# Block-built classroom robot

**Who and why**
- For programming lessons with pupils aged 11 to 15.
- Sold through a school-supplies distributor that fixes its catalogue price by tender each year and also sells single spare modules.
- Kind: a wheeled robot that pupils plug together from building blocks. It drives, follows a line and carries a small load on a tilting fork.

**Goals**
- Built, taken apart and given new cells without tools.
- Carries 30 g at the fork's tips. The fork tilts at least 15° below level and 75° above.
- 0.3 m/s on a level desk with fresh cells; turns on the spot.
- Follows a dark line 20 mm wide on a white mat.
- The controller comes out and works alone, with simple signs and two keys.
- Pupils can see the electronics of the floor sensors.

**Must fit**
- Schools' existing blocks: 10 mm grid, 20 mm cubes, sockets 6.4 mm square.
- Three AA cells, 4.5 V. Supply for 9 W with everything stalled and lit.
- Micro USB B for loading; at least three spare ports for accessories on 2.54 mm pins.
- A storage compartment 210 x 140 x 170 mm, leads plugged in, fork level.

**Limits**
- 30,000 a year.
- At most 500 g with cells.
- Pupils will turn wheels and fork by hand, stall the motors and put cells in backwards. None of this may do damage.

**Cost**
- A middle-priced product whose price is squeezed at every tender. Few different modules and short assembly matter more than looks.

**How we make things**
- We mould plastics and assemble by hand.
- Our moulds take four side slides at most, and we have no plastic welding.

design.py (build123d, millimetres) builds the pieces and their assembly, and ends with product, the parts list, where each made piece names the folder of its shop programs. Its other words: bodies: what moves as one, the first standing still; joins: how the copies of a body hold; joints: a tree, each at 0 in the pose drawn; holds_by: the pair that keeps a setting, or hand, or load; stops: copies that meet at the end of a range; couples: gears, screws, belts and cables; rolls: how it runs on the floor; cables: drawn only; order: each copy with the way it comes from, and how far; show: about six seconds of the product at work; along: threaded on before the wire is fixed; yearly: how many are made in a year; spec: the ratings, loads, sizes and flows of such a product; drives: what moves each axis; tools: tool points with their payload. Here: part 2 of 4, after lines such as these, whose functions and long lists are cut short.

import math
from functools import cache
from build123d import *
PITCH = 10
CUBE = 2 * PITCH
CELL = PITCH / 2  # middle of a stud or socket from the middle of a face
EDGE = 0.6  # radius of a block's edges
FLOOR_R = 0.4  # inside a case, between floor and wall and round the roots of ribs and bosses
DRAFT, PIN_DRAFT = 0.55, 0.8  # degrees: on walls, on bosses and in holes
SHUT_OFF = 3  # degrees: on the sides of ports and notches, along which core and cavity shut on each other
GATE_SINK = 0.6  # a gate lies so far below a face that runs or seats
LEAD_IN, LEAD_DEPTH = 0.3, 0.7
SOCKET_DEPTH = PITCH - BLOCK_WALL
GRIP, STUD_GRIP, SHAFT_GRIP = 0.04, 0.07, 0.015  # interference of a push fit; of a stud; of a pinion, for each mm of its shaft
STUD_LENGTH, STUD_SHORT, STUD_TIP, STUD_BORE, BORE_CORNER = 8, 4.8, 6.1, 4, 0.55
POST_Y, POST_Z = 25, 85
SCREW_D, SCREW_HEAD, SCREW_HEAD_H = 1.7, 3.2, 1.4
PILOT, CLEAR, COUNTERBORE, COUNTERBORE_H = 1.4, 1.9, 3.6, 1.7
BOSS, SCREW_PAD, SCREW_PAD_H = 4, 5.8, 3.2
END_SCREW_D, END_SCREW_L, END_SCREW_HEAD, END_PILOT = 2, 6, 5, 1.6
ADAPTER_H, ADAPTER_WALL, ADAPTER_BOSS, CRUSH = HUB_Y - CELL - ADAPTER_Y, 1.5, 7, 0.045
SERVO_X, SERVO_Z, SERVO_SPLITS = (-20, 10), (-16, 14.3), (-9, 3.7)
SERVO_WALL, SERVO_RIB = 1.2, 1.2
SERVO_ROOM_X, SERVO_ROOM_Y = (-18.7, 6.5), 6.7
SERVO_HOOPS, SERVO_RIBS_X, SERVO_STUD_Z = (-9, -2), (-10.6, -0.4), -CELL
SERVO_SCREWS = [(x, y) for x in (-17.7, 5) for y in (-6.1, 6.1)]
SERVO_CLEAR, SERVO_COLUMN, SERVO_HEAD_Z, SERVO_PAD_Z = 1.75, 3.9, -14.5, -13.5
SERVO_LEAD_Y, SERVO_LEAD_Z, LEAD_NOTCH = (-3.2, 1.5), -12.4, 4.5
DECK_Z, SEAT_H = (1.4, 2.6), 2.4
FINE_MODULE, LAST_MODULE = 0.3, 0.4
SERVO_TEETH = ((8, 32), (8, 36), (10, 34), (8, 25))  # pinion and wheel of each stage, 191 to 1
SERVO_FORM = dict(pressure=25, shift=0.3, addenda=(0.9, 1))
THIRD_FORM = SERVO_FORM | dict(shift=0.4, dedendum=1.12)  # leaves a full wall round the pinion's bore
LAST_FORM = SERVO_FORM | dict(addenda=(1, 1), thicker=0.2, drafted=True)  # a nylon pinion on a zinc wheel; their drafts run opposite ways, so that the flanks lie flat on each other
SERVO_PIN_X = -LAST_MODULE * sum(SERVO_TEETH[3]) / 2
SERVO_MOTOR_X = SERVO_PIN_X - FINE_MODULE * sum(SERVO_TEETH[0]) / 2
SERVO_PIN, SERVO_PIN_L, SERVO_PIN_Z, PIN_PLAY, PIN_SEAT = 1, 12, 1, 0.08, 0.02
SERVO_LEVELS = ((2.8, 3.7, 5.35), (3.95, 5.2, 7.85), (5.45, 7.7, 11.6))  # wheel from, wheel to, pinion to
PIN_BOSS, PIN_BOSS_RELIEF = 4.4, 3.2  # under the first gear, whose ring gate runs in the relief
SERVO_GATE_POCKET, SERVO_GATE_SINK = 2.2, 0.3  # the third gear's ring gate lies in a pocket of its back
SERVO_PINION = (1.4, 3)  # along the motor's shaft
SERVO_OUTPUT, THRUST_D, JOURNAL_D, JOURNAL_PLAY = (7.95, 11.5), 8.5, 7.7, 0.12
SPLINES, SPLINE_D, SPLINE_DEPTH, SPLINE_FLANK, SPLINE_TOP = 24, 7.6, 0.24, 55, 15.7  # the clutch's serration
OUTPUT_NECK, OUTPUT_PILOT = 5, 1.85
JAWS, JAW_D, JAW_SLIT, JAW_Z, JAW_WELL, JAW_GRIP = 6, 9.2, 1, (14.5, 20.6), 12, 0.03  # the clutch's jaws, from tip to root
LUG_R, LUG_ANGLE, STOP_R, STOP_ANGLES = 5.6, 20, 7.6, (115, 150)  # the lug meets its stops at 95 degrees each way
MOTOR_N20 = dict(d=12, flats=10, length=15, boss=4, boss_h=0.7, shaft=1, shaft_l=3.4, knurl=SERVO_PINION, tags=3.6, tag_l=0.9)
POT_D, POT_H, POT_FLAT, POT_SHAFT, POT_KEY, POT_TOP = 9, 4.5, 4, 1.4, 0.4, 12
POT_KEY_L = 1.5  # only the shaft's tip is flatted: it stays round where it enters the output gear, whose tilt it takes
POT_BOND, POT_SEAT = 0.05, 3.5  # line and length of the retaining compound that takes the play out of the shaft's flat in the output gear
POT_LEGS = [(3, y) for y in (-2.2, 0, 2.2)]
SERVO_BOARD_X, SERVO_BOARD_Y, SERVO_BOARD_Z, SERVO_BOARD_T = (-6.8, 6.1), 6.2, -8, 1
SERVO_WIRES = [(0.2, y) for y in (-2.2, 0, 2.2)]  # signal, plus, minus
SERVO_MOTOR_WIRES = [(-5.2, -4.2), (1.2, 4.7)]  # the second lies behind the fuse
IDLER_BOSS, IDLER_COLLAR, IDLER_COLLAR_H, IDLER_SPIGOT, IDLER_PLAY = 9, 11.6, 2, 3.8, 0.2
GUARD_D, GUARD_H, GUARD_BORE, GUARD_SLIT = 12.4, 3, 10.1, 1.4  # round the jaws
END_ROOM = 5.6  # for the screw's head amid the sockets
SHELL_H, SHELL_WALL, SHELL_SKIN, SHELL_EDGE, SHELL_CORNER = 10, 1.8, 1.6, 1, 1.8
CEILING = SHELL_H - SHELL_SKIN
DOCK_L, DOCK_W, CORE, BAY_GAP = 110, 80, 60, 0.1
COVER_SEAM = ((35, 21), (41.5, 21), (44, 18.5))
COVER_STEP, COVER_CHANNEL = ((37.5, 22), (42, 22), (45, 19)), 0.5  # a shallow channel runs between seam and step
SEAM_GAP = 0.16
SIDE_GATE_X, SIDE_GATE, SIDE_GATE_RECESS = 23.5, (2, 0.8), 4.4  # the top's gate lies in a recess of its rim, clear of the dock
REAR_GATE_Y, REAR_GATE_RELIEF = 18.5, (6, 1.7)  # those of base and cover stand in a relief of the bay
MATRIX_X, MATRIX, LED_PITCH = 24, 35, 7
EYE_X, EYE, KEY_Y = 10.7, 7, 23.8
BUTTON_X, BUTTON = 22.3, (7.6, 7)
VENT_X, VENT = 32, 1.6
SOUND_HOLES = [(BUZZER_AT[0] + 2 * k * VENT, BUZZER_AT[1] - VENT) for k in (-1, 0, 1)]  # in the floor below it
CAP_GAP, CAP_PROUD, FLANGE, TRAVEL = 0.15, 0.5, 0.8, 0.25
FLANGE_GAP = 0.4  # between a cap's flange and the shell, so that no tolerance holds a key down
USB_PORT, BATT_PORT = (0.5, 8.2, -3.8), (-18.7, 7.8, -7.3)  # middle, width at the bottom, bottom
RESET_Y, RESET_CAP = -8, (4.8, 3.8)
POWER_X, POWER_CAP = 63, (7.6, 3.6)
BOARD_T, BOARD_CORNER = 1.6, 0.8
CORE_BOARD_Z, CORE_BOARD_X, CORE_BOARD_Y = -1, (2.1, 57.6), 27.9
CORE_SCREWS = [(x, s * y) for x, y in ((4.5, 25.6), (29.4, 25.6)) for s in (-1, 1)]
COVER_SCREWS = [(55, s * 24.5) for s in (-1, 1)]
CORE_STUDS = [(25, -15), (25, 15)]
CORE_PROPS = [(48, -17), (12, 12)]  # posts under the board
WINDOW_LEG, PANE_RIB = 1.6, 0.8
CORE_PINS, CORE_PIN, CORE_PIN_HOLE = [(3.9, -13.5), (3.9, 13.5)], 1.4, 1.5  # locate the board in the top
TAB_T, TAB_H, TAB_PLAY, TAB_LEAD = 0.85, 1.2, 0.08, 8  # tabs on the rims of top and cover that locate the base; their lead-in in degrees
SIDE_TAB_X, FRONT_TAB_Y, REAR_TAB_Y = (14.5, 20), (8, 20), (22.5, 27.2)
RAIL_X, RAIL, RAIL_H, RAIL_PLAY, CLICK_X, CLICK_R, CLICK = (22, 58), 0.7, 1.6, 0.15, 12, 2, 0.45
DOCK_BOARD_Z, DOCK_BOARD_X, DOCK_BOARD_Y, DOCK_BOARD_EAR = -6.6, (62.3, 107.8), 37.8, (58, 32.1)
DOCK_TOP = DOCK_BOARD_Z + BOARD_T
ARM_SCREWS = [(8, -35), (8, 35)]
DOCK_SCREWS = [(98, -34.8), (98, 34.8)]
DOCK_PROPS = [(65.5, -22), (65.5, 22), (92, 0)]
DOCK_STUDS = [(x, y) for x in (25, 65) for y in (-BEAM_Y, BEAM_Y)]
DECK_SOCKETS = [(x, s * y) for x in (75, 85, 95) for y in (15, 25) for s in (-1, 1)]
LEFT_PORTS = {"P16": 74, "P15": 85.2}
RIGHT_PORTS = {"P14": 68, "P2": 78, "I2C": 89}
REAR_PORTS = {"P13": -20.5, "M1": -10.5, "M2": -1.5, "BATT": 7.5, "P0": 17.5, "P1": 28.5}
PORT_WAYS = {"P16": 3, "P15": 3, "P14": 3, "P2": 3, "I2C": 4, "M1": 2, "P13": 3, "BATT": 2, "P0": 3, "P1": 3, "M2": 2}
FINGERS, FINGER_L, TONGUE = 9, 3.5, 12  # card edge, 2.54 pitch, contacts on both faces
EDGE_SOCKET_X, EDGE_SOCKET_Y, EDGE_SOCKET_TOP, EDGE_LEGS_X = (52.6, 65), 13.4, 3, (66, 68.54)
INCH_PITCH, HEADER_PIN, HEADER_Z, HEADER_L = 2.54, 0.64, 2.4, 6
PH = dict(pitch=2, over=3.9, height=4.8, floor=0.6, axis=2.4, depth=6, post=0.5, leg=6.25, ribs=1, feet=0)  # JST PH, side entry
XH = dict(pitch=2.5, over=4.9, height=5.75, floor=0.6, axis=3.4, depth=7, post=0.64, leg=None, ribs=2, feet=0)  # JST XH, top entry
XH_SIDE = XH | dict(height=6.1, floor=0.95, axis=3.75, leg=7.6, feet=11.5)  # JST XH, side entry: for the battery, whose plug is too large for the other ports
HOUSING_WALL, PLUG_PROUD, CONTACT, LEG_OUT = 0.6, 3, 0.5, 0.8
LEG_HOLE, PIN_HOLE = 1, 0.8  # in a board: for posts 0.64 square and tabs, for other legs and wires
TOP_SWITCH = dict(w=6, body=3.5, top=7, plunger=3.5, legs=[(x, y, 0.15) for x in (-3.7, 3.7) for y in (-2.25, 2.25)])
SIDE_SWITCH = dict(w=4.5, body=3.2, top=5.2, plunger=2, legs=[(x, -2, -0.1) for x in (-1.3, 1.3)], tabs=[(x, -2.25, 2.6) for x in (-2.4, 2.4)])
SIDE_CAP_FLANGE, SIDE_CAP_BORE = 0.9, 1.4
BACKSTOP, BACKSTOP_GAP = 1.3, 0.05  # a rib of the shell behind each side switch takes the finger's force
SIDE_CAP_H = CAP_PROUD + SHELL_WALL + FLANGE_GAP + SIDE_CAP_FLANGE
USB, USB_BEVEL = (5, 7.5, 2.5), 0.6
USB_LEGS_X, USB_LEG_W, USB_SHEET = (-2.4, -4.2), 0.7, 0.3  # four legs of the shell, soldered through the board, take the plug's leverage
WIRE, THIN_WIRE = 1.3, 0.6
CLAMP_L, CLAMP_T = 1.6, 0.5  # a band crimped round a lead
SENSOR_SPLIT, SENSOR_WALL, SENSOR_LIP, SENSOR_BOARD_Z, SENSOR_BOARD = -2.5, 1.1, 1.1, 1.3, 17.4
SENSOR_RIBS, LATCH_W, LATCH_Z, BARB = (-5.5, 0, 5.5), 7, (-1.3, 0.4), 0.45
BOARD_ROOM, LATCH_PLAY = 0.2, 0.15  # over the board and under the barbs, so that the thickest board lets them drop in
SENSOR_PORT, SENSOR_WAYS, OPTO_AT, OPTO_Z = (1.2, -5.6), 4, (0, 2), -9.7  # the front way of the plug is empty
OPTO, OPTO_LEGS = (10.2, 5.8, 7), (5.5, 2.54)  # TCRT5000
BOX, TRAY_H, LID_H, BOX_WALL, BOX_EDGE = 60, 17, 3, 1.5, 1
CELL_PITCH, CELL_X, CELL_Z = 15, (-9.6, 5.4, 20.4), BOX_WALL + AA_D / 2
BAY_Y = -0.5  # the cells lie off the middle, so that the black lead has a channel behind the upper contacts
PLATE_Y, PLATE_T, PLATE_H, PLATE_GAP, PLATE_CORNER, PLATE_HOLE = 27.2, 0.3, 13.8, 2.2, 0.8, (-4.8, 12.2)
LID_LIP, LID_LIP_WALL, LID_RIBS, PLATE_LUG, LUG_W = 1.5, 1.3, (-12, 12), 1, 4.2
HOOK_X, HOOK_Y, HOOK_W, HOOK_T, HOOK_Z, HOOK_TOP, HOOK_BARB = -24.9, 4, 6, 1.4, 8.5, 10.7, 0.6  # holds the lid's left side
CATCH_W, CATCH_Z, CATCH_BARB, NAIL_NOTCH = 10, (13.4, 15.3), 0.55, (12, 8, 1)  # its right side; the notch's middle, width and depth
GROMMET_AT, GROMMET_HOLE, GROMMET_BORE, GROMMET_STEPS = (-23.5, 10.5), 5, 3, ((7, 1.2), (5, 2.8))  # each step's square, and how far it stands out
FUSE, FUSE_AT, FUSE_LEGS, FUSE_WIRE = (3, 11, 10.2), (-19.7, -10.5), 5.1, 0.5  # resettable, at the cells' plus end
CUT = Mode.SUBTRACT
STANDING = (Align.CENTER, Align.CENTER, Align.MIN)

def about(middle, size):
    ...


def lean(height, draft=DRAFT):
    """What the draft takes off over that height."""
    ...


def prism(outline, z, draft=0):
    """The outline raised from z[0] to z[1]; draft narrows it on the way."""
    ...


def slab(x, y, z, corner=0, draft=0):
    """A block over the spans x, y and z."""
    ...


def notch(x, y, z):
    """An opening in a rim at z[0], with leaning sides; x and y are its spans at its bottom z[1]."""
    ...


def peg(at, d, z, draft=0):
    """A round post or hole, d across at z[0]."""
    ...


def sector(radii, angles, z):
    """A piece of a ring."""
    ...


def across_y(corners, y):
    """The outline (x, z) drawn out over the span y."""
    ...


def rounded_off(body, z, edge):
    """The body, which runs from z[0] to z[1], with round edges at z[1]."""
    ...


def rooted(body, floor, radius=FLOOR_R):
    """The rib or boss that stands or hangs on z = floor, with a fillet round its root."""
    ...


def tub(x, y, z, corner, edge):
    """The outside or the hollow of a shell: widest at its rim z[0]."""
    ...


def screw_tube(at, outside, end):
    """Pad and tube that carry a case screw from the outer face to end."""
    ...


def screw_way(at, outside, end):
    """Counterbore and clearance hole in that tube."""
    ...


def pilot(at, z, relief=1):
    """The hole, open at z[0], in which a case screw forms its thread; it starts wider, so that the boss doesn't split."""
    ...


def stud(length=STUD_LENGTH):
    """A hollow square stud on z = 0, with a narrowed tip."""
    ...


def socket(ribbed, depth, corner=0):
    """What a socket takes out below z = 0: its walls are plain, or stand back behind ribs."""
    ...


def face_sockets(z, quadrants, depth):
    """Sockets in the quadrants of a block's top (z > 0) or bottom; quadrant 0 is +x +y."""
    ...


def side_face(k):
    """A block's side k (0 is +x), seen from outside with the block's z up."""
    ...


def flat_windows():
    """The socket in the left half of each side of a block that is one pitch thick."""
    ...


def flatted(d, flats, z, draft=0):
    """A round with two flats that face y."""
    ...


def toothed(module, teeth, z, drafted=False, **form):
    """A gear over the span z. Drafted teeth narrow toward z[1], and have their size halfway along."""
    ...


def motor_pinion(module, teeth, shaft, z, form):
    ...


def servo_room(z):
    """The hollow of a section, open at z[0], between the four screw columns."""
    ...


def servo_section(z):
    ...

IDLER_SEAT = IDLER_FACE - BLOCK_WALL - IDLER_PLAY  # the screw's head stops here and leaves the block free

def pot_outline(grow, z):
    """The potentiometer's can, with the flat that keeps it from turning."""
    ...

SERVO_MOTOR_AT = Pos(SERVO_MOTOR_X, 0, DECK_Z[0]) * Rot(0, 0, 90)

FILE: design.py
@cache
def make_servo_middle():
    """Carries motor, potentiometer and gear pin on its deck."""
    seat, motor = (DECK_Z[0], DECK_Z[0] - SEAT_H), MOTOR_N20
    with BuildPart() as middle:
        add(servo_section(SERVO_SPLITS))
        add([servo_room((SERVO_SPLITS[0], seat[1])), servo_room((SERVO_SPLITS[1], DECK_Z[1]))], mode=CUT)
        add([SERVO_MOTOR_AT * flatted(motor["d"] + 0.06, motor["flats"] + 0.06, (0, -SEAT_H)), pot_outline(-GRIP / 2, seat)], mode=CUT)
        add(SERVO_MOTOR_AT * flatted(motor["d"] + 0.3, motor["flats"] + 0.3, (SERVO_SPLITS[0] - DECK_Z[0], -SEAT_H), DRAFT), mode=CUT)  # the motor's way between the columns
        add([peg((SERVO_MOTOR_X, 0), motor["boss"] + 0.04, DECK_Z), peg((0, 0), POT_SHAFT + 0.8, DECK_Z)], mode=CUT)
        add(peg((SERVO_PIN_X, 0), PIN_BOSS, (DECK_Z[1], SERVO_LEVELS[0][0] - 0.1)))
        add(peg((SERVO_PIN_X, 0), PIN_BOSS_RELIEF, (SERVO_LEVELS[0][0], SERVO_LEVELS[0][0] - GATE_SINK), SHUT_OFF), mode=CUT)
        add(peg((SERVO_PIN_X, 0), SERVO_PIN + PIN_SEAT, (SERVO_SPLITS[1], SERVO_PIN_Z)), mode=CUT)
        add([slab(about(SERVO_MOTOR_X, 3), (s * (SERVO_ROOM_Y - 1.05), s * (SERVO_ROOM_Y - 0.03)), (DECK_Z[1], SERVO_SPLITS[1] + 1.2)) for s in (-1, 1)])  # tongues that locate the gear cover
        add([slab(about(SERVO_MOTOR_X, 3), (s * (SERVO_ROOM_Y - 1.05), s * (SERVO_ROOM_Y + 0.3)), (DECK_Z[1], SERVO_SPLITS[1])) for s in (-1, 1)])
        add(slab((SERVO_ROOM_X[1], SERVO_ROOM_X[1] + 1), about(sum(SERVO_LEAD_Y) / 2, 3 * WIRE + 0.5), (SERVO_SPLITS[0], SERVO_LEAD_Z + WIRE)))  # closes the cover's notch over the lead and stops its clamp
        add([peg(at, SERVO_CLEAR, (sum(SERVO_SPLITS) / 2, end), -PIN_DRAFT) for at in SERVO_SCREWS for end in SERVO_SPLITS], mode=CUT)
        add(Plane((SERVO_X[0], -CELL, SERVO_STUD_Z), x_dir=(0, 1, 0), z_dir=(-1, 0, 0)) * stud())
        for at, way in (((-15, PITCH), (0, 1, 0)), ((-CELL, -PITCH), (0, -1, 0)), ((SERVO_X[1], CELL), (1, 0, 0))):
            add(Plane((*at, SERVO_STUD_Z), x_dir=(0, 0, 1), z_dir=way) * stud(STUD_SHORT))
    return middle.part


@cache
def make_servo_gear_cover():
    ceiling, split, guard = SERVO_Z[1] - SERVO_WALL, SERVO_SPLITS[1], (SERVO_Z[1] + GUARD_H, SERVO_Z[1])
    stops = [sector((THRUST_D / 2 + 0.15, STOP_R), sorted(s * angle for angle in STOP_ANGLES), (ceiling, SERVO_OUTPUT[1] + 0.15)) for s in (-1, 1)]
    with BuildPart() as cover:
        add(servo_section((split, SERVO_Z[1])))
        add(servo_room((split, ceiling)), mode=CUT)
        add(peg((0, 0), GUARD_D, guard[::-1], PIN_DRAFT))
        add([peg((0, 0), GUARD_BORE, guard), slab(about(0, GUARD_SLIT), about(0, CUBE), guard), slab(about(0, CUBE), about(0, GUARD_SLIT), guard)], mode=CUT)
        add(peg((0, 0), JOURNAL_D + JOURNAL_PLAY, (ceiling, SERVO_Z[1])), mode=CUT)
        add(peg((SERVO_PIN_X, 0), 3, (ceiling, SERVO_LEVELS[2][2] + 0.1)))
        add(peg((SERVO_PIN_X, 0), SERVO_PIN + PIN_SEAT, (split, ceiling)), mode=CUT)
        add(stops)  # for the output gear's lug
        add([peg(at, PILOT, (split, ceiling - 1.8), PIN_DRAFT) for at in SERVO_SCREWS], mode=CUT)
    return cover.part


def end_block_cells():
    """Four sockets in the outer face, round the room for the screw."""
    return face_sockets(CELL, range(4), SOCKET_DEPTH) + [peg((0, 0), END_ROOM + 0.2, (CELL, CELL - SOCKET_DEPTH), PIN_DRAFT)]


@cache
def end_block():
    with BuildPart() as block:
        Box(CUBE, CUBE, PITCH)
        fillet(block.edges(), EDGE)
        add(end_block_cells(), mode=CUT)
        add(flat_windows(), mode=CUT)
        add(side_face(0) * Pos(CELL, 0) * stud())
    return block.part


@cache
def make_idler_block():
    collar = (-CELL, -CELL - IDLER_COLLAR_H)
    with BuildPart() as block:
        add(end_block())
        add(peg((0, 0), IDLER_COLLAR, collar))
        add([peg((0, 0), IDLER_BOSS + IDLER_PLAY, collar), peg((0, 0), IDLER_SPIGOT + IDLER_PLAY, (-CELL, 0))], mode=CUT)
    return block.part


def serrated(grow, z, draft=0):
    """The clutch's serration: flat-topped teeth, with a gap on +x."""
    crest, step = SPLINE_D / 2 + grow, 2 * math.pi / SPLINES
    root, flank = crest - SPLINE_DEPTH, SPLINE_DEPTH / math.tan(math.radians(SPLINE_FLANK)) / crest
    tooth = ((root, step / 4 - flank / 2), (crest, step / 4 + flank / 2), (crest, 3 * step / 4 - flank / 2), (root, 3 * step / 4 + flank / 2))
    with BuildSketch() as outline:
        Polygon(*[(r * math.cos(k * step + angle), r * math.sin(k * step + angle)) for k in range(SPLINES) for r, angle in tooth], align=None)
    return prism(outline.sketch, z, draft)


@cache
def make_driven_block():
    """Turns on the output's spigot, and is its overload clutch: the jaws click over the serration at about 0.22 N m, either way round"""
    tip, root = (z - POST_Y for z in JAW_Z)
    with BuildPart() as jaws:
        add(peg((0, 0), JAW_D, (root, tip), DRAFT))
        add(serrated(-JAW_GRIP, (tip, root), DRAFT), mode=CUT)
        with PolarLocations(0, JAWS, start_angle=180 / JAWS):
            add(slab((JAW_D / 4, JAW_D), about(0, JAW_SLIT), (tip, root), draft=DRAFT), mode=CUT)
    with BuildPart() as block:
        add(end_block())
        add([peg((0, 0), JAW_WELL, (-CELL, root)), peg((0, 0), IDLER_SPIGOT + IDLER_PLAY, (-CELL, 0))], mode=CUT)
        add(jaws.part)
    return block.part


@cache
def make_servo_pinion():
    return motor_pinion(FINE_MODULE, SERVO_TEETH[0][0], MOTOR_N20["shaft"], SERVO_PINION, SERVO_FORM)


def servo_gate_pocket():
    back = SERVO_LEVELS[2][0]
    return peg((0, 0), SERVO_GATE_POCKET, (back, back + SERVO_GATE_SINK), SHUT_OFF)


@cache
def make_servo_gear(stage):
    """Gears 0 and 2 run on the pin, gear 1 on the potentiometer's shaft"""
    low, step, high = SERVO_LEVELS[stage]
    forms = (SERVO_FORM, SERVO_FORM, THIRD_FORM, LAST_FORM)
    with BuildPart() as gear:
        add(toothed(FINE_MODULE, SERVO_TEETH[stage][1], (low, step), **forms[stage]))
        add(toothed(LAST_MODULE if stage == 2 else FINE_MODULE, SERVO_TEETH[stage + 1][0], (step, high), **forms[stage + 1]))
        add(peg((0, 0), (POT_SHAFT if stage == 1 else SERVO_PIN) + PIN_PLAY, (low, high)), mode=CUT)
        if stage == 2:
            add(servo_gate_pocket(), mode=CUT)
    return gear.part


def pot_key(grow, z):
    with BuildPart() as key:
        add(peg((0, 0), POT_SHAFT + grow, z))
        add(slab((POT_KEY + grow / 2, POT_SHAFT), about(0, 2 * POT_SHAFT), (POT_TOP - POT_KEY_L + 2 * grow, z[1])), mode=CUT)
    return key.part


@cache
def make_servo_output():
    """Keyed and bonded to the potentiometer's shaft, behind a wider bore that keeps the compound off the second gear.
    The end screw seats on its spigot and leaves the driven block free"""
    thrust, shoulder, end = SERVO_Z[1] - SERVO_WALL - 0.05, JAW_Z[1] - 0.1, -IDLER_SEAT
    crest, seat = SPLINE_TOP + LEAD_DEPTH, (POT_TOP - POT_SEAT, POT_TOP + 0.2)
    with BuildPart() as serration:
        add(serrated(0, (SERVO_Z[1], crest), DRAFT))
        add(peg((0, 0), SPLINE_D + 2 * (SPLINE_TOP - SERVO_Z[1]), (SERVO_Z[1], crest), 45), mode=Mode.INTERSECT)  # lead-in for the jaws
    with BuildPart() as gear:
        add(toothed(LAST_MODULE, SERVO_TEETH[3][1], SERVO_OUTPUT[::-1], **LAST_FORM))
        add([peg((0, 0), THRUST_D, (SERVO_OUTPUT[1], thrust), PIN_DRAFT), peg((0, 0), JOURNAL_D, (thrust, SERVO_Z[1]), DRAFT), serration.part])
        add(sector((JOURNAL_D / 2, LUG_R), (-LUG_ANGLE, LUG_ANGLE), (SERVO_OUTPUT[1], thrust - 0.05)))
        add([peg((0, 0), OUTPUT_NECK, (crest, shoulder), PIN_DRAFT), peg((0, 0), IDLER_SPIGOT, (shoulder, end))])
        add([peg((0, 0), POT_SHAFT + 0.5, (SERVO_OUTPUT[0], seat[0]), PIN_DRAFT), pot_key(2 * POT_BOND, seat)], mode=CUT)
        add(peg((0, 0), OUTPUT_PILOT, (end, end - END_SCREW_L - 0.7), DRAFT), mode=CUT)
    return gear.part


def make_pot_body():
    bottom = DECK_Z[0] - POT_H
    with BuildPart() as pot:
        add(pot_outline(0, (DECK_Z[0], bottom)))
        add([peg(at, 1.4, (bottom, SERVO_BOARD_Z)) for at in POT_LEGS] + [peg(at, 0.6, (SERVO_BOARD_Z, SERVO_BOARD_Z - SERVO_BOARD_T - LEG_OUT)) for at in POT_LEGS])
        add([peg((0, 0), POT_SHAFT + 0.04, (DECK_Z[0], bottom + 0.5)), peg((0, 0), 4.1, (DECK_Z[0] - 1, DECK_Z[0] - 2.1))], mode=CUT)
    return pot.part


def make_pot_shaft():
    with BuildPart() as shaft:
        add([peg((0, 0), POT_SHAFT, (DECK_Z[0] - POT_H + 0.6, SERVO_OUTPUT[0])), pot_key(0, (SERVO_OUTPUT[0], POT_TOP))])
        add(peg((0, 0), 4, (DECK_Z[0] - 1.05, DECK_Z[0] - 2.05)))  # the wiper's carrier
        add(peg((0, 0), POT_SHAFT + 0.5, (DECK_Z[0] + 0.05, SERVO_LEVELS[1][0] - 0.05)))
    return shaft.part


def servo_board_outline():
    (left, right), y = SERVO_BOARD_X, SERVO_BOARD_Y
    return [(left, -y), (2.6, -y), (2.6, -3.8), (right, -3.8), (right, 3.8), (2.6, 3.8), (2.6, y), (left, y)]


def bare_board(outline, thickness, holes):
    """Underside on z = 0; holes are (x, y, d)."""
    with BuildPart() as board:
        with BuildSketch() as sketch:
            Polygon(*outline, align=None)
            fillet(sketch.vertices(), BOARD_CORNER)
        extrude(amount=thickness)
        add([peg((x, y), d, (0, thickness)) for x, y, d in holes], mode=CUT)
    return board.part


def make_servo_board():
    return bare_board(servo_board_outline(), SERVO_BOARD_T, [(*at, PIN_HOLE) for at in POT_LEGS + SERVO_WIRES + SERVO_MOTOR_WIRES])


# ======== Connectors and switches, bought

def row(ways, pitch):
    return [(k - (ways - 1) / 2) * pitch for k in range(ways)]


def socket_width(ways, pitch, over, **_):
    return (ways - 1) * pitch + over


def key_ribs(ways, pitch, ribs):
    """Where a plug's keys lie: one in the middle, or one over each outer contact."""
    return about(0, (ways - 1) * pitch) if ribs == 2 else [0]


def wire_socket(ways, pitch, over, height, floor, axis, depth, post, leg, ribs, feet):
    """A shrouded, keyed socket: mouth on x = 0 toward +x, z from its side; its legs go down (leg) or straight back."""
    width = socket_width(ways, pitch, over)
    with BuildPart() as part:
        add(slab((-depth, 0), about(0, width), (0, height)))
        add(slab((1.2 - depth, 0), about(0, width - 2 * HOUSING_WALL), (floor, height - HOUSING_WALL)), mode=CUT)
        add([slab((2.5 - depth, 0), about(y, 1.6), (axis, height)) for y in key_ribs(ways, pitch, ribs)], mode=CUT)
        add([slab((-leg - post / 2 if leg else -depth - BOARD_T - LEG_OUT, -1.5), about(y, post), about(axis, post)) for y in row(ways, pitch)])
        if leg:
            add([slab(about(-leg, post), about(y, post), (-BOARD_T - LEG_OUT, axis)) for y in row(ways, pitch)])
        if feet:
            add([slab((-feet, -depth), about(y, 0.8), (0, 2.5)) for y in about(0, width - 0.8)])
    return part.part


def wire_plug(ways, pitch, over, height, floor, axis, depth, post, ribs, **_):
    """The crimp housing, as it sits in that socket."""
    width, nose, body = socket_width(ways, pitch, over), 1.2 - depth, (floor - GRIP / 2, height - HOUSING_WALL + GRIP / 2)
    flange, keys = (PLUG_PROUD - 0.8, PLUG_PROUD), key_ribs(ways, pitch, ribs)
    with BuildPart() as part:
        add(slab((nose, PLUG_PROUD), about(0, width - 2 * HOUSING_WALL + GRIP), body))
        add([slab((2.6 - depth, PLUG_PROUD), about(y, 1.4), (axis, height - 0.1)) for y in keys])
        add([slab(flange, about(0, width), (body[0] - 0.4, body[1])), slab(flange, (keys[0] - 0.7, keys[-1] + 0.7), (axis, height - 0.1))])
        add([slab((nose, -1.4), about(y, post), about(axis, post)) for y in row(ways, pitch)], mode=CUT)
        add([slab((0, PLUG_PROUD), about(y, pitch - 0.6), about(axis, pitch - 0.2)) for y in row(ways, pitch)], mode=CUT)
    return part.part


HEADER_LEG = -HEADER_L - INCH_PITCH - 1


def pin_header(ways):
    """Right-angle pins whose tips lie on x = 0."""
    with BuildPart() as part:
        add(slab((-HEADER_L - INCH_PITCH, -HEADER_L), about(0, ways * INCH_PITCH), (0, HEADER_Z + INCH_PITCH / 2)))
        add([slab((HEADER_LEG - HEADER_PIN / 2, 0), about(y, HEADER_PIN), about(HEADER_Z, HEADER_PIN)) for y in row(ways, INCH_PITCH)])
        add([slab(about(HEADER_LEG, HEADER_PIN), about(y, HEADER_PIN), (-BOARD_T - LEG_OUT, HEADER_Z)) for y in row(ways, INCH_PITCH)])
    return part.part


SERVO_PLUG_END = 14 - HEADER_L


def make_servo_plug():
    with BuildPart() as part:
        add(slab((-HEADER_L, SERVO_PLUG_END), about(0, 3 * INCH_PITCH), about(HEADER_Z, INCH_PITCH)))
        add([slab((-HEADER_L, 0.5), about(y, HEADER_PIN - GRIP), about(HEADER_Z, HEADER_PIN - GRIP)) for y in row(3, INCH_PITCH)], mode=CUT)
        add([Rot(0, 90, 0) * peg((-HEADER_Z, y), WIRE + 0.1, (SERVO_PLUG_END - 3, SERVO_PLUG_END)) for y in row(3, INCH_PITCH)], mode=CUT)
    return part.part


def make_usb_socket():
    """Micro USB B, standard type: mouth on x = 0, its narrow side on the board, so that contact 1 lies toward -y."""
    depth, width, height = USB
    with BuildPart() as mouth:
        add(slab((-3.5, 0), about(0, 6.9), (0.35, 2.2)))
        chamfer(mouth.edges().filter_by(Axis.X).group_by(Axis.Z)[0], 0.75)
    with BuildPart() as part:
        add(slab((-depth, 0), about(0, width), (0, height)))
        chamfer(part.edges().filter_by(Axis.X).group_by(Axis.Z)[0], USB_BEVEL)
        add(mouth.part, mode=CUT)
        add(slab((-3.5, -0.8), about(0, 5), (1.3, 1.9)))
        add([slab(about(x, USB_LEG_W), about(y, USB_SHEET), (-BOARD_T - LEG_OUT, USB_BEVEL)) for x in USB_LEGS_X for y in row(2, width - USB_SHEET)])
    return part.part


def edge_legs():
    return [(x, y) for x in EDGE_LEGS_X for y in row(FINGERS, INCH_PITCH)]


def make_edge_socket():
    """Right-angle socket for the controller's card edge."""
    with BuildPart() as part:
        add(slab(EDGE_SOCKET_X, about(0, 2 * EDGE_SOCKET_Y), (DOCK_TOP, EDGE_SOCKET_TOP)))
        add(slab((EDGE_SOCKET_X[0], CORE_BOARD_X[1] + 0.3), about(0, 2 * TONGUE + 0.2), (CORE_BOARD_Z, CORE_BOARD_Z + BOARD_T)), mode=CUT)
        add(slab((EDGE_SOCKET_X[0], EDGE_SOCKET_X[0] + 0.6), about(0, 2 * TONGUE + 1), (CORE_BOARD_Z - 0.5, CORE_BOARD_Z + BOARD_T + 0.5)), mode=CUT)
        for x, z in zip(EDGE_LEGS_X, (DOCK_TOP + 2, DOCK_TOP + 4)):
            add([slab((EDGE_SOCKET_X[1], x), about(y, CONTACT), about(z, CONTACT)) for y in row(FINGERS, INCH_PITCH)])
            add([slab(about(x, CONTACT), about(y, CONTACT), (DOCK_BOARD_Z - LEG_OUT, z + CONTACT / 2)) for y in row(FINGERS, INCH_PITCH)])
    return part.part


def switch_body(w, body, top, plunger, legs, tabs=()):
    """A push switch along z; the plunger's flange is captive in it. The tabs of its bracket are soldered through the board."""
    with BuildPart() as part:
        add(slab(about(0, w), about(0, w), (0, body)))
        with Locations(*legs):
            Box(1.6, 0.6, 0.3)
        for x, y, z in tabs:
            add([slab(about(x, 0.3), (y, w / 2), (0.6, body)), slab(about(x, 0.3), (y - BOARD_T - LEG_OUT, y), about(z, 0.8))])
        add([peg((0, 0), plunger + 0.1, (body, 1)), peg((0, 0), plunger + 0.9, (body - 0.4, body - 1 - TRAVEL))], mode=CUT)
    return part.part


def switch_plunger(body, top, plunger, **_):
    with BuildPart() as part:
        add([peg((0, 0), plunger, (top, body - 1)), peg((0, 0), plunger + 0.8, (body - 0.4, body - 1))])
    return part.part


def make_opto():
    """Infrared LED and phototransistor in one housing, which looks down from z = 0."""
    top = SENSOR_BOARD_Z + BOARD_T + LEG_OUT - OPTO_Z
    with BuildPart() as part:
        add(slab(about(0, OPTO[0]), about(0, OPTO[1]), (0, OPTO[2])))
        add([peg((x, 0), 3, (0, 1)) for x in about(0, OPTO_LEGS[0])], mode=CUT)
        add([slab(about(x, CONTACT), about(y, CONTACT), (OPTO[2], top)) for x in about(0, OPTO_LEGS[0]) for y in about(0, OPTO_LEGS[1])])
        add(slab(about(0, 3), about(0, OPTO[1]), (OPTO[2], top - BOARD_T - LEG_OUT)))  # spacer
    return part.part


def tapping_screw(length, d=SCREW_D, head=SCREW_HEAD, washer=0):
    """Pan head with a cross recess; the bearing face lies on z = 0."""
    with BuildPart() as screw:
        add(peg((0, 0), head, (0, SCREW_HEAD_H)))
        fillet(screw.edges().sort_by(Axis.Z)[-1], 0.55)
        with PolarLocations(0, 2, angular_range=180):
            add(slab(about(0, 1.8), about(0, 0.45), (SCREW_HEAD_H, 0.5)), mode=CUT)
        if washer:
            add(peg((0, 0), washer, (0, 0.4)))
        add([peg((0, 0), d, (0, 0.8 * d - length)), peg((0, 0), d, (0.8 * d - length, -length), 27)])
    return screw.part


def lead_clamp(ways):
    """A band crimped round a flat lead that runs along x; it bears on both sides of a slot, so that no pull reaches the solder."""
    with BuildPart() as clamp:
        with BuildSketch(Plane.YZ):
            SlotOverall(ways * WIRE + 2 * CLAMP_T, WIRE + 2 * CLAMP_T)
            SlotOverall(ways * WIRE, WIRE, mode=CUT)
        extrude(amount=CLAMP_L)
    return clamp.part


def dowel(d, length):
    with BuildPart() as pin:
        Cylinder(d / 2, length, align=STANDING)
        chamfer(pin.edges().filter_by(GeomType.CIRCLE), d / 10)
    return pin.part


# ======== Controller

CORE_TOP = CORE_BOARD_Z + BOARD_T
MATRIX_LEGS = [(MATRIX_X + x, y) for x in about(0, MATRIX + FLANGE) for y in about(0, MATRIX + FLANGE)]
EYE_LEGS = [(0, y) for y in about(0, EYE - WINDOW_LEG)]
BUTTON_FLANGE = (CEILING - FLANGE_GAP - 1, CEILING - FLANGE_GAP)
RESET_Z, POWER_Z = CORE_BOARD_Z - SIDE_SWITCH["w"] / 2, DOCK_TOP + SIDE_SWITCH["w"] / 2


def core_room(side):
    return tub((SHELL_WALL, CORE - SHELL_WALL), about(0, CORE - 2 * SHELL_WALL), (0, side * CEILING), 0.6, FLOOR_R)

def core_shell(side):
    with BuildPart() as shell:
        add(tub((0, CORE), about(0, CORE), (0, side * SHELL_H), 0.6, 0.4))
        add(tub((0, DOCK_L), about(0, DOCK_W), (0, side * SHELL_H), SHELL_CORNER, SHELL_EDGE), mode=Mode.INTERSECT)
        add(core_room(side), mode=CUT)
    return shell.part


def edge_socket_way(side):
    """The gap in the walls that the card-edge socket passes."""
    depth = EDGE_SOCKET_TOP + 0.3 if side > 0 else DOCK_TOP - 0.3
    return notch((CORE - 3, CORE + 3), about(0, 2 * EDGE_SOCKET_Y + 0.7), (0, depth))


def side_gate_recess():
    return notch(about(SIDE_GATE_X, SIDE_GATE_RECESS), about(CORE / 2, 2 * GATE_SINK), (0, SIDE_GATE[1]))


def core_notches():
    """Openings in the base's rim: USB, battery socket, reset key, card edge, and the grooves for the dock's rails and catches."""
    ports = (USB_PORT, BATT_PORT, (RESET_Y, RESET_CAP[0] + 2 * CAP_GAP, RESET_Z - RESET_CAP[1] / 2 - CAP_GAP))
    grooves = [slab((RAIL_X[0] - 1, CORE + 1), (s * (CORE / 2 - RAIL - RAIL_PLAY), s * (CORE / 2 + 1)), (0, -RAIL_H - RAIL_PLAY)) for s in (-1, 1)]
    dimples = [peg((CLICK_X, s * (CORE / 2 + CLICK_R - CLICK)), 2 * CLICK_R + 0.1, (0, -RAIL_H - RAIL_PLAY)) for s in (-1, 1)]
    return [notch((-1, SHELL_WALL + 0.5), about(y, width), (0, bottom)) for y, width, bottom in ports] + [edge_socket_way(-1)] + grooves + dimples


def tongue_width(cap):
    """Of the tongue that closes a side key's notch above its cap."""
    return cap[0] + 2 * (CAP_GAP + lean(cap[1], SHUT_OFF) - TAB_PLAY)


def rim_tabs(front):
    """The spans (x, y) of the tabs on the rim of the top (front) or the cover"""
    inner, rear = CORE / 2 - SHELL_WALL, CORE - SHELL_WALL
    if front:
        return [((SHELL_WALL - TAB_T, SHELL_WALL), FRONT_TAB_Y), *[(SIDE_TAB_X, (s * inner, s * (inner + TAB_T))) for s in (-1, 1)]]
    return [((rear, rear + TAB_T), [s * y for y in REAR_TAB_Y]) for s in (-1, 1)]


def tab_rebates():
    grown = lambda span: (min(span) - TAB_PLAY, max(span) + TAB_PLAY)
    return [slab(grown(x), grown(y), (0, -TAB_H - 0.1)) for x, y in rim_tabs(True) + rim_tabs(False)]


def backstop(cap, length, z, aside=0):
    """The rib behind the switch of that side cap, from z[0] to z[1], with a lead-in"""
    back, way = (cap * BEHIND_CAP).position, math.copysign(1, z[1] - z[0])
    with BuildPart() as rib:
        add(slab((BACKSTOP_GAP, length), about(aside, BACKSTOP), z, draft=DRAFT))
        add(across_y([(0, z[1]), (0.6, z[1]), (0, z[1] - way * 0.9)], about(aside, 2 * BACKSTOP)), mode=CUT)
    return Plane((back.X, back.Y, 0), x_dir=-cap.z_axis.direction, z_dir=UP) * rib.part


def boss_ties(z):
    """Webs that join the front four bosses to the side walls"""
    return [slab(about(x, BOSS - 1.4), (y, math.copysign(CORE / 2 - 1, y)), z, draft=DRAFT) for x, y in CORE_SCREWS]


def guide_rib(at, turn, z=CEILING):
    """A rib on an upper shell's wall that reaches into the base and locates it; the wall's inner face is at at, and turn points inward"""
    with BuildPart() as rib:
        add(slab((-0.5, 1.3), about(0, 1.3), (z, 0), draft=DRAFT))
        add(slab((0.06, 1.15), about(0, 1.1), (0, -1.2)))
    return Pos(*at) * Rot(0, 0, turn) * rib.part


@cache
def make_controller_base():
    screws = CORE_SCREWS + COVER_SCREWS
    with BuildPart() as base:
        add(core_shell(-1))
        add(core_notches() + tab_rebates(), mode=CUT)
        add(backstop(RESET_CAP_AT, 4, (-CEILING, CORE_BOARD_Z - 0.8)))
        for pad, tube in (screw_tube(at, -SHELL_H, CORE_BOARD_Z) for at in screws):
            add([rooted(pad, -CEILING), rooted(tube, SCREW_PAD_H - SHELL_H)])
        add([rooted(peg(at, 2.2, (-CEILING, CORE_BOARD_Z), PIN_DRAFT), -CEILING) for at in CORE_PROPS] + boss_ties((-CEILING, -RAIL_H - 0.4)))
        add([part for at in screws for part in screw_way(at, -SHELL_H, CORE_BOARD_Z)], mode=CUT)
        add([peg(at, VENT, (-SHELL_H, -CEILING), PIN_DRAFT) for at in SOUND_HOLES], mode=CUT)
        add([Pos(*at, -SHELL_H) * Rot(180, 0, 0) * stud() for at in CORE_STUDS])
    return base.part


def ahead_of(line, z, grow=0, draft=0):
    """What lies ahead of a line across the controller's face, over the span z."""
    wide = CORE / 2 + CELL
    half = [(-CELL, -wide), (line[0][0], -wide), *[(x, -y) for x, y in line]]
    with BuildSketch() as outline:
        Polygon(*half, *[(x, -y) for x, y in half[::-1]], align=None)
        if grow:
            offset(amount=grow, kind=Kind.INTERSECTION)
    return prism(outline.sketch, z, draft)


def seam_side(way):
    """What lies ahead of the top's edge (way -1) or the cover's (1). Below the face the seam leans, so that the cover laps the top"""
    return ahead_of(COVER_SEAM, (0, SHELL_H + 1), lean(SHELL_H, SHUT_OFF) + way * SEAM_GAP / 2, SHUT_OFF)


@cache
def make_controller_top():
    skin = (CEILING - 1, SHELL_H + 1)
    with BuildPart() as top:
        add(core_shell(1))
        add(seam_side(-1), mode=Mode.INTERSECT)
        add(side_gate_recess(), mode=CUT)
        add(slab(about(MATRIX_X, MATRIX), about(0, MATRIX), skin, 0.5), mode=CUT)
        for y in (-KEY_Y, KEY_Y):
            add([slab(about(EYE_X, EYE), about(y, EYE), skin, 0.8), peg((VENT_X, y), VENT, skin)], mode=CUT)
            add(slab(about(BUTTON_X, BUTTON[0] + 2 * CAP_GAP), about(y, BUTTON[1] + 2 * CAP_GAP), skin, 1.2), mode=CUT)
        add([peg(at, BOSS - 0.3, (CEILING, CORE_TOP), PIN_DRAFT) for at in CORE_SCREWS] + boss_ties((CEILING, CORE_TOP + 1)))
        add([pilot(at, (CORE_TOP, CEILING)) for at in CORE_SCREWS], mode=CUT)
        add(slab((0.05, SHELL_WALL), about(RESET_Y, tongue_width(RESET_CAP)), (0, RESET_Z + RESET_CAP[1] / 2 + CAP_GAP)))  # closes the reset key's notch
        add([slab(x, y, (0, -TAB_H), draft=TAB_LEAD) for x, y in rim_tabs(True)])
        for x, y in CORE_PINS:
            add(slab((SHELL_WALL / 2, x + CORE_PIN / 2 + 0.15), about(y, CORE_PIN + 0.3), (CEILING, CORE_TOP), draft=DRAFT))
            add([peg((x, y), CORE_PIN, (CORE_TOP, CORE_BOARD_Z)), peg((x, y), CORE_PIN, (CORE_BOARD_Z, CORE_BOARD_Z - 0.5), 30)])
    return top.part


@cache
def make_controller_cover():
    with BuildPart() as cover:
        add(core_shell(1))
        add([seam_side(1), edge_socket_way(1)], mode=CUT)
        add(ahead_of(COVER_STEP, (SHELL_H - COVER_CHANNEL, SHELL_H + 1)), mode=CUT)
        add([slab(x, y, (0, -TAB_H), draft=TAB_LEAD) for x, y in rim_tabs(False)])
        add([peg(at, BOSS - 0.3, (CEILING, CORE_TOP), PIN_DRAFT) for at in COVER_SCREWS])
        add([pilot(at, (CORE_TOP, CEILING)) for at in COVER_SCREWS], mode=CUT)
    return cover.part


def pane(size, corner, flange, legs):
    """A window, pressed into its opening on crush ribs; flange and legs then trap it between shell and board"""
    ribs, top = [((size - PANE_RIB) / 2 + CRUSH, y) for y in about(0, size / 2)], SHELL_H - LEAD_DEPTH
    with BuildPart() as window:
        add(slab(about(0, size - 0.1), about(0, size - 0.1), (CEILING, SHELL_H), corner))
        chamfer(window.faces().sort_by(Axis.Z)[-1].edges(), LEAD_IN)
        with PolarLocations(0, 4):
            add([part for at in ribs for part in (peg(at, PANE_RIB, (CEILING, top)), peg(at, PANE_RIB, (top, top + LEAD_IN), 30))])
        add(slab(about(0, flange[0]), about(0, flange[1]), (CEILING, CEILING - 1.1), corner))
        add(slab(about(0, size - 4), about(0, size - 4), (CEILING - 1.1, CEILING), corner), mode=CUT)
        add([peg(at, WINDOW_LEG, (CEILING - 1.1, CORE_TOP), PIN_DRAFT) for at in legs])
    return window.part


@cache
def make_matrix_window():
    return pane(MATRIX, 0.5, (MATRIX + FLANGE + 2,) * 2, [(x - MATRIX_X, y) for x, y in MATRIX_LEGS])


@cache
def make_eye_window():
    return pane(EYE, 0.8, (EYE, EYE + FLANGE), EYE_LEGS)


@cache
def make_button_cap():
    seat = CORE_TOP + TOP_SWITCH["top"]
    with BuildPart() as cap:
        add(slab(about(0, BUTTON[0]), about(0, BUTTON[1]), (BUTTON_FLANGE[1], SHELL_H + CAP_PROUD), 1.1))
        fillet(cap.faces().sort_by(Axis.Z)[-1].edges(), 0.5)
        add(slab(about(0, BUTTON[0] + 2 * FLANGE), about(0, BUTTON[1]), BUTTON_FLANGE, 1.1))
        add(peg((0, 0), TOP_SWITCH["plunger"] + 2, (BUTTON_FLANGE[0], seat - 1.8)))
        add(peg((0, 0), TOP_SWITCH["plunger"] - GRIP, (seat - 1.8, seat)), mode=CUT)
    return cap.part


def side_cap(size):
    """A key in a side wall, along z from its back, pressed on its switch."""
    with BuildPart() as cap:
        add(slab(about(0, size[0]), about(0, size[1]), (SIDE_CAP_FLANGE, SIDE_CAP_H), 0.7))
        fillet(cap.faces().sort_by(Axis.Z)[-1].edges(), 0.4)
        add(slab(about(0, size[0] + 2 * FLANGE), about(0, size[1]), (0, SIDE_CAP_FLANGE), 0.7))
        add(peg((0, 0), SIDE_SWITCH["plunger"] - GRIP, (0, SIDE_CAP_BORE)), mode=CUT)
    return cap.part


@cache
def make_reset_cap():
    return side_cap(RESET_CAP)


@cache
def make_power_cap():
    return side_cap(POWER_CAP)


def core_board_outline():
    (front, rear), y, slot = CORE_BOARD_X, CORE_BOARD_Y, EDGE_SOCKET_Y + 0.8
    half = [(front, -y), (rear, -y), (rear, -slot), (EDGE_SOCKET_X[0] - 1, -slot), (EDGE_SOCKET_X[0] - 1, -TONGUE), (rear, -TONGUE)]
    return half + [(x, -y) for x, y in half[::-1]]


def legs_of(place, xs, ways, pitch):
    """Where the legs of a connector at that place meet its board."""
    return [tuple((place * Pos(xs, y)).position)[:2] for y in row(ways, pitch)]


# Connectors and switches on the two boards, from the nose and the seam
FACING_FRONT = Rot(0, 0, 180) * Rot(180, 0, 0)  # hangs under its board
USB_AT = Pos(0.9, USB_PORT[0], CORE_BOARD_Z) * FACING_FRONT
BATT_AT = Pos(0.9, BATT_PORT[0], CORE_BOARD_Z) * FACING_FRONT
RESET_CAP_AT = Plane((SIDE_CAP_H - CAP_PROUD, RESET_Y, RESET_Z), x_dir=(0, 1, 0), z_dir=(-1, 0, 0)).location
POWER_CAP_AT = Plane((POWER_X, SIDE_CAP_H - CAP_PROUD - DOCK_W / 2, POWER_Z), x_dir=(1, 0, 0), z_dir=(0, -1, 0)).location
BEHIND_CAP = Pos(0, 0, SIDE_CAP_BORE - SIDE_SWITCH["top"])
HEADERS = ("P16", "P15", "P14", "P2", "I2C", "P13")
PORT_AT = {name: Pos(x, 2.5 - DOCK_W / 2, DOCK_TOP) * Rot(0, 0, -90) for name, x in LEFT_PORTS.items()}
PORT_AT |= {name: Pos(x, DOCK_W / 2 - 2.5, DOCK_TOP) * Rot(0, 0, 90) for name, x in RIGHT_PORTS.items()}
PORT_AT |= {name: Pos(DOCK_L - (2.5 if name in HEADERS else 0.6), y, DOCK_TOP) for name, y in REAR_PORTS.items()}
PORT_KINDS = {name: XH_SIDE if name == "BATT" else PH for name in PORT_AT if name not in HEADERS}
PORT_LEGS = {name: legs_of(PORT_AT[name], HEADER_LEG, PORT_WAYS[name], INCH_PITCH) for name in HEADERS}
PORT_LEGS |= {name: legs_of(PORT_AT[name], -kind["leg"], PORT_WAYS[name], kind["pitch"]) for name, kind in PORT_KINDS.items()}
PORT_HOLES = {name: PIN_HOLE if PORT_KINDS.get(name) is PH else LEG_HOLE for name in PORT_AT}
BATT_LEGS = legs_of(BATT_AT, -XH_SIDE["leg"], 2, XH_SIDE["pitch"])
USB_LEGS = [at for x in USB_LEGS_X for at in legs_of(USB_AT, x, 2, USB[1] - USB_SHEET)]


def switch_legs(cap, kind="legs"):
    """Where the legs or tabs of the switch behind a side cap lie on their board."""
    return [tuple((cap * BEHIND_CAP * Pos(*leg)).position)[:2] for leg in SIDE_SWITCH[kind]]


def make_controller_board():
    holes = ((CORE_SCREWS + COVER_SCREWS, CLEAR), (CORE_PINS, CORE_PIN_HOLE), (BATT_LEGS + USB_LEGS + switch_legs(RESET_CAP_AT, "tabs"), LEG_HOLE))
    return bare_board(core_board_outline(), BOARD_T, [(*at, d) for places, d in holes for at in places])


# ======== Expansion unit

def bay(side):
    """The controller's bay."""
    reach = BAY_GAP + lean(SHELL_H)
    return slab((-PITCH, CORE + reach), about(0, CORE + 2 * reach), (side * SHELL_H, 0), 0.6, DRAFT)


def dock_room(side):
    wall = SHELL_WALL
    with BuildSketch() as room:
        with Locations((DOCK_L / 2, 0)):
            Rectangle(DOCK_L - 2 * wall, DOCK_W - 2 * wall)
        Rectangle(2 * (CORE + wall), CORE + 2 * wall, mode=CUT)
        fillet(room.vertices(), 0.6)
    return rounded_off(prism(room.sketch, (0, side * CEILING), DRAFT), (0, side), FLOOR_R)


def bay_relief(side):
    return notch(about(CORE + BAY_GAP, 2 * GATE_SINK), about(REAR_GATE_Y, REAR_GATE_RELIEF[0]), (0, side * REAR_GATE_RELIEF[1]))


def dock_shell(side):
    with BuildPart() as shell:
        add(tub((0, DOCK_L), about(0, DOCK_W), (0, side * SHELL_H), SHELL_CORNER, SHELL_EDGE))
        add([bay(side), dock_room(side)], mode=CUT)
        add([edge_socket_way(side), bay_relief(side)], mode=CUT)
    return shell.part


def port_width(name):
    return PORT_WAYS[name] * INCH_PITCH + 0.3 if name in HEADERS else socket_width(PORT_WAYS[name], **PORT_KINDS[name]) + 0.4


def battery_notch():
    """The battery's socket is taller than the others and reaches into the top."""
    return PORT_AT["BATT"] * notch((-2, 4), about(0, port_width("BATT")), (-DOCK_TOP, XH_SIDE["height"] + 0.25))


def dock_notches():
    """Openings in the base's rim for the ports and the power key."""
    ports = [at * notch((-2, 4), about(0, port_width(name)), (-DOCK_TOP, 0.3 if name in HEADERS else -0.1)) for name, at in PORT_AT.items()]
    return ports + [notch(about(POWER_X, POWER_CAP[0] + 2 * CAP_GAP), about(-DOCK_W / 2, 6), (0, POWER_Z - POWER_CAP[1] / 2 - CAP_GAP))]


@cache
def make_expansion_base():
    tubes = [(at, -SHELL_H, end) for screws, end in ((ARM_SCREWS, 0), (DOCK_SCREWS, DOCK_BOARD_Z)) for at in screws]
    with BuildPart() as base:
        add(dock_shell(-1))
        add(dock_notches(), mode=CUT)
        add([part for tube in tubes for part in screw_tube(*tube)])
        add([peg(at, 2.4, (-CEILING, DOCK_BOARD_Z), PIN_DRAFT) for at in DOCK_PROPS])
        add([part for tube in tubes for part in screw_way(*tube)], mode=CUT)
        for s in (-1, 1):  # rails and catches for the controller
            add(slab(RAIL_X, (s * (CORE / 2 - RAIL), s * (CORE / 2 + 1)), (0, -RAIL_H)))
            add(peg((CLICK_X, s * (CORE / 2 + CLICK_R - CLICK)), 2 * CLICK_R, (0, -RAIL_H)) & slab(about(CLICK_X, PITCH), about(s * CORE / 2, 2), (0, -RAIL_H)))
        add([Pos(*at, -SHELL_H) * Rot(180, 0, 0) * stud() for at in DOCK_STUDS])
    return base.part


def deck_sockets():
    """Their corners and floors are rounded, clear of a stud"""
    one = rounded_off(socket("WESN", SOCKET_DEPTH, SHELL_SKIN / 2), (0, -SOCKET_DEPTH), FLOOR_R)
    return [Pos(*at, SHELL_H) * one for at in DECK_SOCKETS]


@cache
def make_expansion_top():
    xs, inner = [x for x, _ in DECK_SOCKETS], DOCK_W / 2 - SHELL_WALL
    with BuildPart() as top:
        add(dock_shell(1))
        add([rooted(slab((min(xs) - CELL - 0.7, max(xs) + CELL + 0.7), about(s * CUBE, CUBE + 1.4), (CEILING, SHELL_H - SOCKET_DEPTH - 1.2), 1, DRAFT), CEILING, SHELL_SKIN / 2) for s in (-1, 1)])
        for screws, end in ((ARM_SCREWS, 0), (DOCK_SCREWS, DOCK_TOP)):
            add([rooted(peg(at, BOSS, (CEILING, end), PIN_DRAFT), CEILING) for at in screws])
            add([pilot(at, (end, CEILING), CORE_TOP + 1 - end) for at in screws], mode=CUT)
        add([rooted(peg(at, 2.4, (CEILING, DOCK_TOP), PIN_DRAFT), CEILING) for at in DOCK_PROPS])
        add([guide_rib((x, s * inner), -90 * s) for x in (20, 50, 104) for s in (-1, 1)])
        add(slab(about(POWER_X, tongue_width(POWER_CAP)), (0.05 - DOCK_W / 2, -inner), (0, POWER_Z + POWER_CAP[1] / 2 + CAP_GAP)))  # closes the power key's notch
        add(backstop(POWER_CAP_AT, 7, (CEILING, DOCK_TOP + 0.8), -0.75))
        add([*deck_sockets(), battery_notch()], mode=CUT)
    return top.part


def dock_board_outline():
    (front, rear), y, (ear, inner) = DOCK_BOARD_X, DOCK_BOARD_Y, DOCK_BOARD_EAR
    return [(ear, -y), (rear, -y), (rear, y), (front, y), (front, -inner), (ear, -inner)]


def make_expansion_board():
    legs = [(*at, PORT_HOLES[name]) for name, spots in PORT_LEGS.items() for at in spots] + [(*at, LEG_HOLE) for at in switch_legs(POWER_CAP_AT, "tabs")]
    return bare_board(dock_board_outline(), BOARD_T, [(*at, CLEAR) for at in DOCK_SCREWS] + legs + [(*at, PIN_HOLE) for at in edge_legs()])


# ======== Floor sensor

SENSOR_INSIDE = CUBE - 2 * SENSOR_WALL
SENSOR_SPIGOT = SENSOR_INSIDE - 0.1
SENSOR_TOP = SENSOR_BOARD_Z + BOARD_T
SENSOR_SOCKET_AT = Plane((SENSOR_PORT[0], SENSOR_PORT[1] + XH["height"] / 2, SENSOR_TOP + XH["depth"]), x_dir=(0, 0, 1), z_dir=(0, -1, 0)).location


def sensor_half(z):
    with BuildPart() as half:
        Box(CUBE, CUBE, CUBE)
        fillet(half.edges(), EDGE)
        add(slab(about(0, 2 * CUBE), about(0, 2 * CUBE), z), mode=Mode.INTERSECT)
    return half.part


def sensor_room():
    return slab(about(0, SENSOR_INSIDE), about(0, SENSOR_INSIDE), (SENSOR_SPLIT, PITCH - SENSOR_WALL), 0.55, DRAFT)


@cache
def make_sensor_top():
    ceiling = PITCH - SENSOR_WALL
    with BuildPart() as top:
        add(sensor_half((SENSOR_SPLIT, PITCH)))
        add(rounded_off(sensor_room(), (SENSOR_SPLIT, ceiling), FLOOR_R), mode=CUT)
        add([slab((s * 7.7, s * (PITCH - 0.5)), about(y, 1.2), (ceiling, SENSOR_TOP + BOARD_ROOM), draft=DRAFT) for s in (-1, 1) for y in SENSOR_RIBS])
        add(slab(about(SENSOR_PORT[0], socket_width(SENSOR_WAYS, **XH) + 0.4), about(SENSOR_PORT[1], XH["height"] + 0.4), (ceiling - FLOOR_R, PITCH)), mode=CUT)
        add(slab(about(0, CUBE), about(0, LATCH_W + 1), (LATCH_Z[0] - LATCH_PLAY, LATCH_Z[1] + 0.3)), mode=CUT)
        add([side_face(k) * Pos(-CELL, CELL) * stud() for k in (1, 3)])
    return top.part


def sensor_well():
    inside = about(0, SENSOR_SPIGOT - 2 * SENSOR_LIP)
    return slab(inside, inside, (SENSOR_BOARD_Z, SENSOR_WALL - PITCH), 0.4, DRAFT)


@cache
def make_sensor_base():
    lip, floor = SENSOR_SPIGOT, SENSOR_WALL - PITCH
    with BuildPart() as base:
        add(sensor_half((-PITCH, SENSOR_SPLIT)))
        add(slab(about(0, lip), about(0, lip), (SENSOR_SPLIT, SENSOR_BOARD_Z), 0.5, DRAFT))
        add(sensor_well(), mode=CUT)
        add([slab(about(x, 1.2), (s * 6.8, s * 8.2), (floor, SENSOR_SPLIT), draft=DRAFT) for s in (-1, 1) for x in SENSOR_RIBS])
        with BuildSketch(Plane.XZ):
            Polygon((lip / 2 - 0.3, LATCH_Z[0]), (lip / 2 + BARB, LATCH_Z[0]), (lip / 2 + BARB, LATCH_Z[0] + 0.5), (lip / 2 - 0.3, LATCH_Z[1] + 0.6), align=None)
            mirror(about=Plane.YZ)
        extrude(amount=LATCH_W / 2, both=True)
        add(slab(about(OPTO_AT[0], OPTO[0] + 0.3), about(OPTO_AT[1], OPTO[1] + 0.3), (-PITCH, floor)), mode=CUT)
    return base.part


SENSOR_LEGS = [(SENSOR_PORT[0] + x, SENSOR_PORT[1] + XH["height"] / 2 - XH["axis"]) for x in row(SENSOR_WAYS, XH["pitch"])]
OPTO_HOLES = [(OPTO_AT[0] + x, OPTO_AT[1] + y) for x in about(0, OPTO_LEGS[0]) for y in about(0, OPTO_LEGS[1])]


def sensor_board_outline():
    half = SENSOR_BOARD / 2
    return [(-half, -half), (half, -half), (half, half), (-half, half)]


def make_sensor_board():
    return bare_board(sensor_board_outline(), BOARD_T, [(*at, LEG_HOLE) for at in SENSOR_LEGS + OPTO_HOLES])


# ======== Battery box

BOX_INSIDE = BOX - 2 * BOX_WALL
LID_SPIGOT = BOX_INSIDE - 0.15
CELL_EDGES = [CELL_X[0] - CELL_PITCH / 2 + k * CELL_PITCH for k in range(4)]
HOLDER_TOP, LEAD_Z = CELL_Z + 3, BOX_WALL + PLATE_HOLE[1]
CHANNEL_Y = BAY_Y + PLATE_Y + PLATE_T + WIRE / 2
FUSE_Z = LEAD_Z - FUSE_LEGS / 2
FUSE_END = (GROMMET_AT[0], -21, GROMMET_AT[1] - WIRE / 2)  # the red lead is soldered on here
ACROSS_BOX_END = Plane((GROMMET_AT[0], -BOX / 2, GROMMET_AT[1]), x_dir=(1, 0, 0), z_dir=(0, -1, 0)).location


def tray_room():
    return tub(about(0, BOX_INSIDE), about(0, BOX_INSIDE), (TRAY_H, BOX_WALL), 0.6, FLOOR_R)


def lid_room():
    inside = about(0, LID_SPIGOT - 2 * LID_LIP_WALL)
    return tub(inside, inside, (TRAY_H - LID_LIP, TRAY_H + LID_H - BOX_WALL), 0.6, FLOOR_R)


def hook_taper():
    """The leaning sides that the hook shares with the steel under its barb."""
    return notch((HOOK_X - CELL, HOOK_X + 1.8), about(HOOK_Y, HOOK_W - 2 * lean(HOOK_TOP - HOOK_Z, SHUT_OFF)), (0, HOOK_TOP))


def hook_window():
    """The way in the floor for the steel that forms the hook's barb."""
    return slab((HOOK_X - lean(HOOK_Z), HOOK_X + CELL), about(HOOK_Y, PITCH), (0, HOOK_Z), draft=DRAFT) & hook_taper()


def hook_eye():
    """The opening in the lid's tab, drawn out to the left."""
    return slab((-BOX, HOOK_X + HOOK_T + 1), about(HOOK_Y, HOOK_W + 0.4), (HOOK_Z - 0.15, HOOK_Z + 2.6))


def catch_slot():
    return slab((BOX_INSIDE / 2 - 1, BOX), about(0, CATCH_W + 0.6), CATCH_Z)


def nail_notch():
    middle, width, depth = NAIL_NOTCH
    return slab((BOX_INSIDE / 2 - 1, BOX / 2 + 1), about(middle, width), (TRAY_H, TRAY_H - depth))
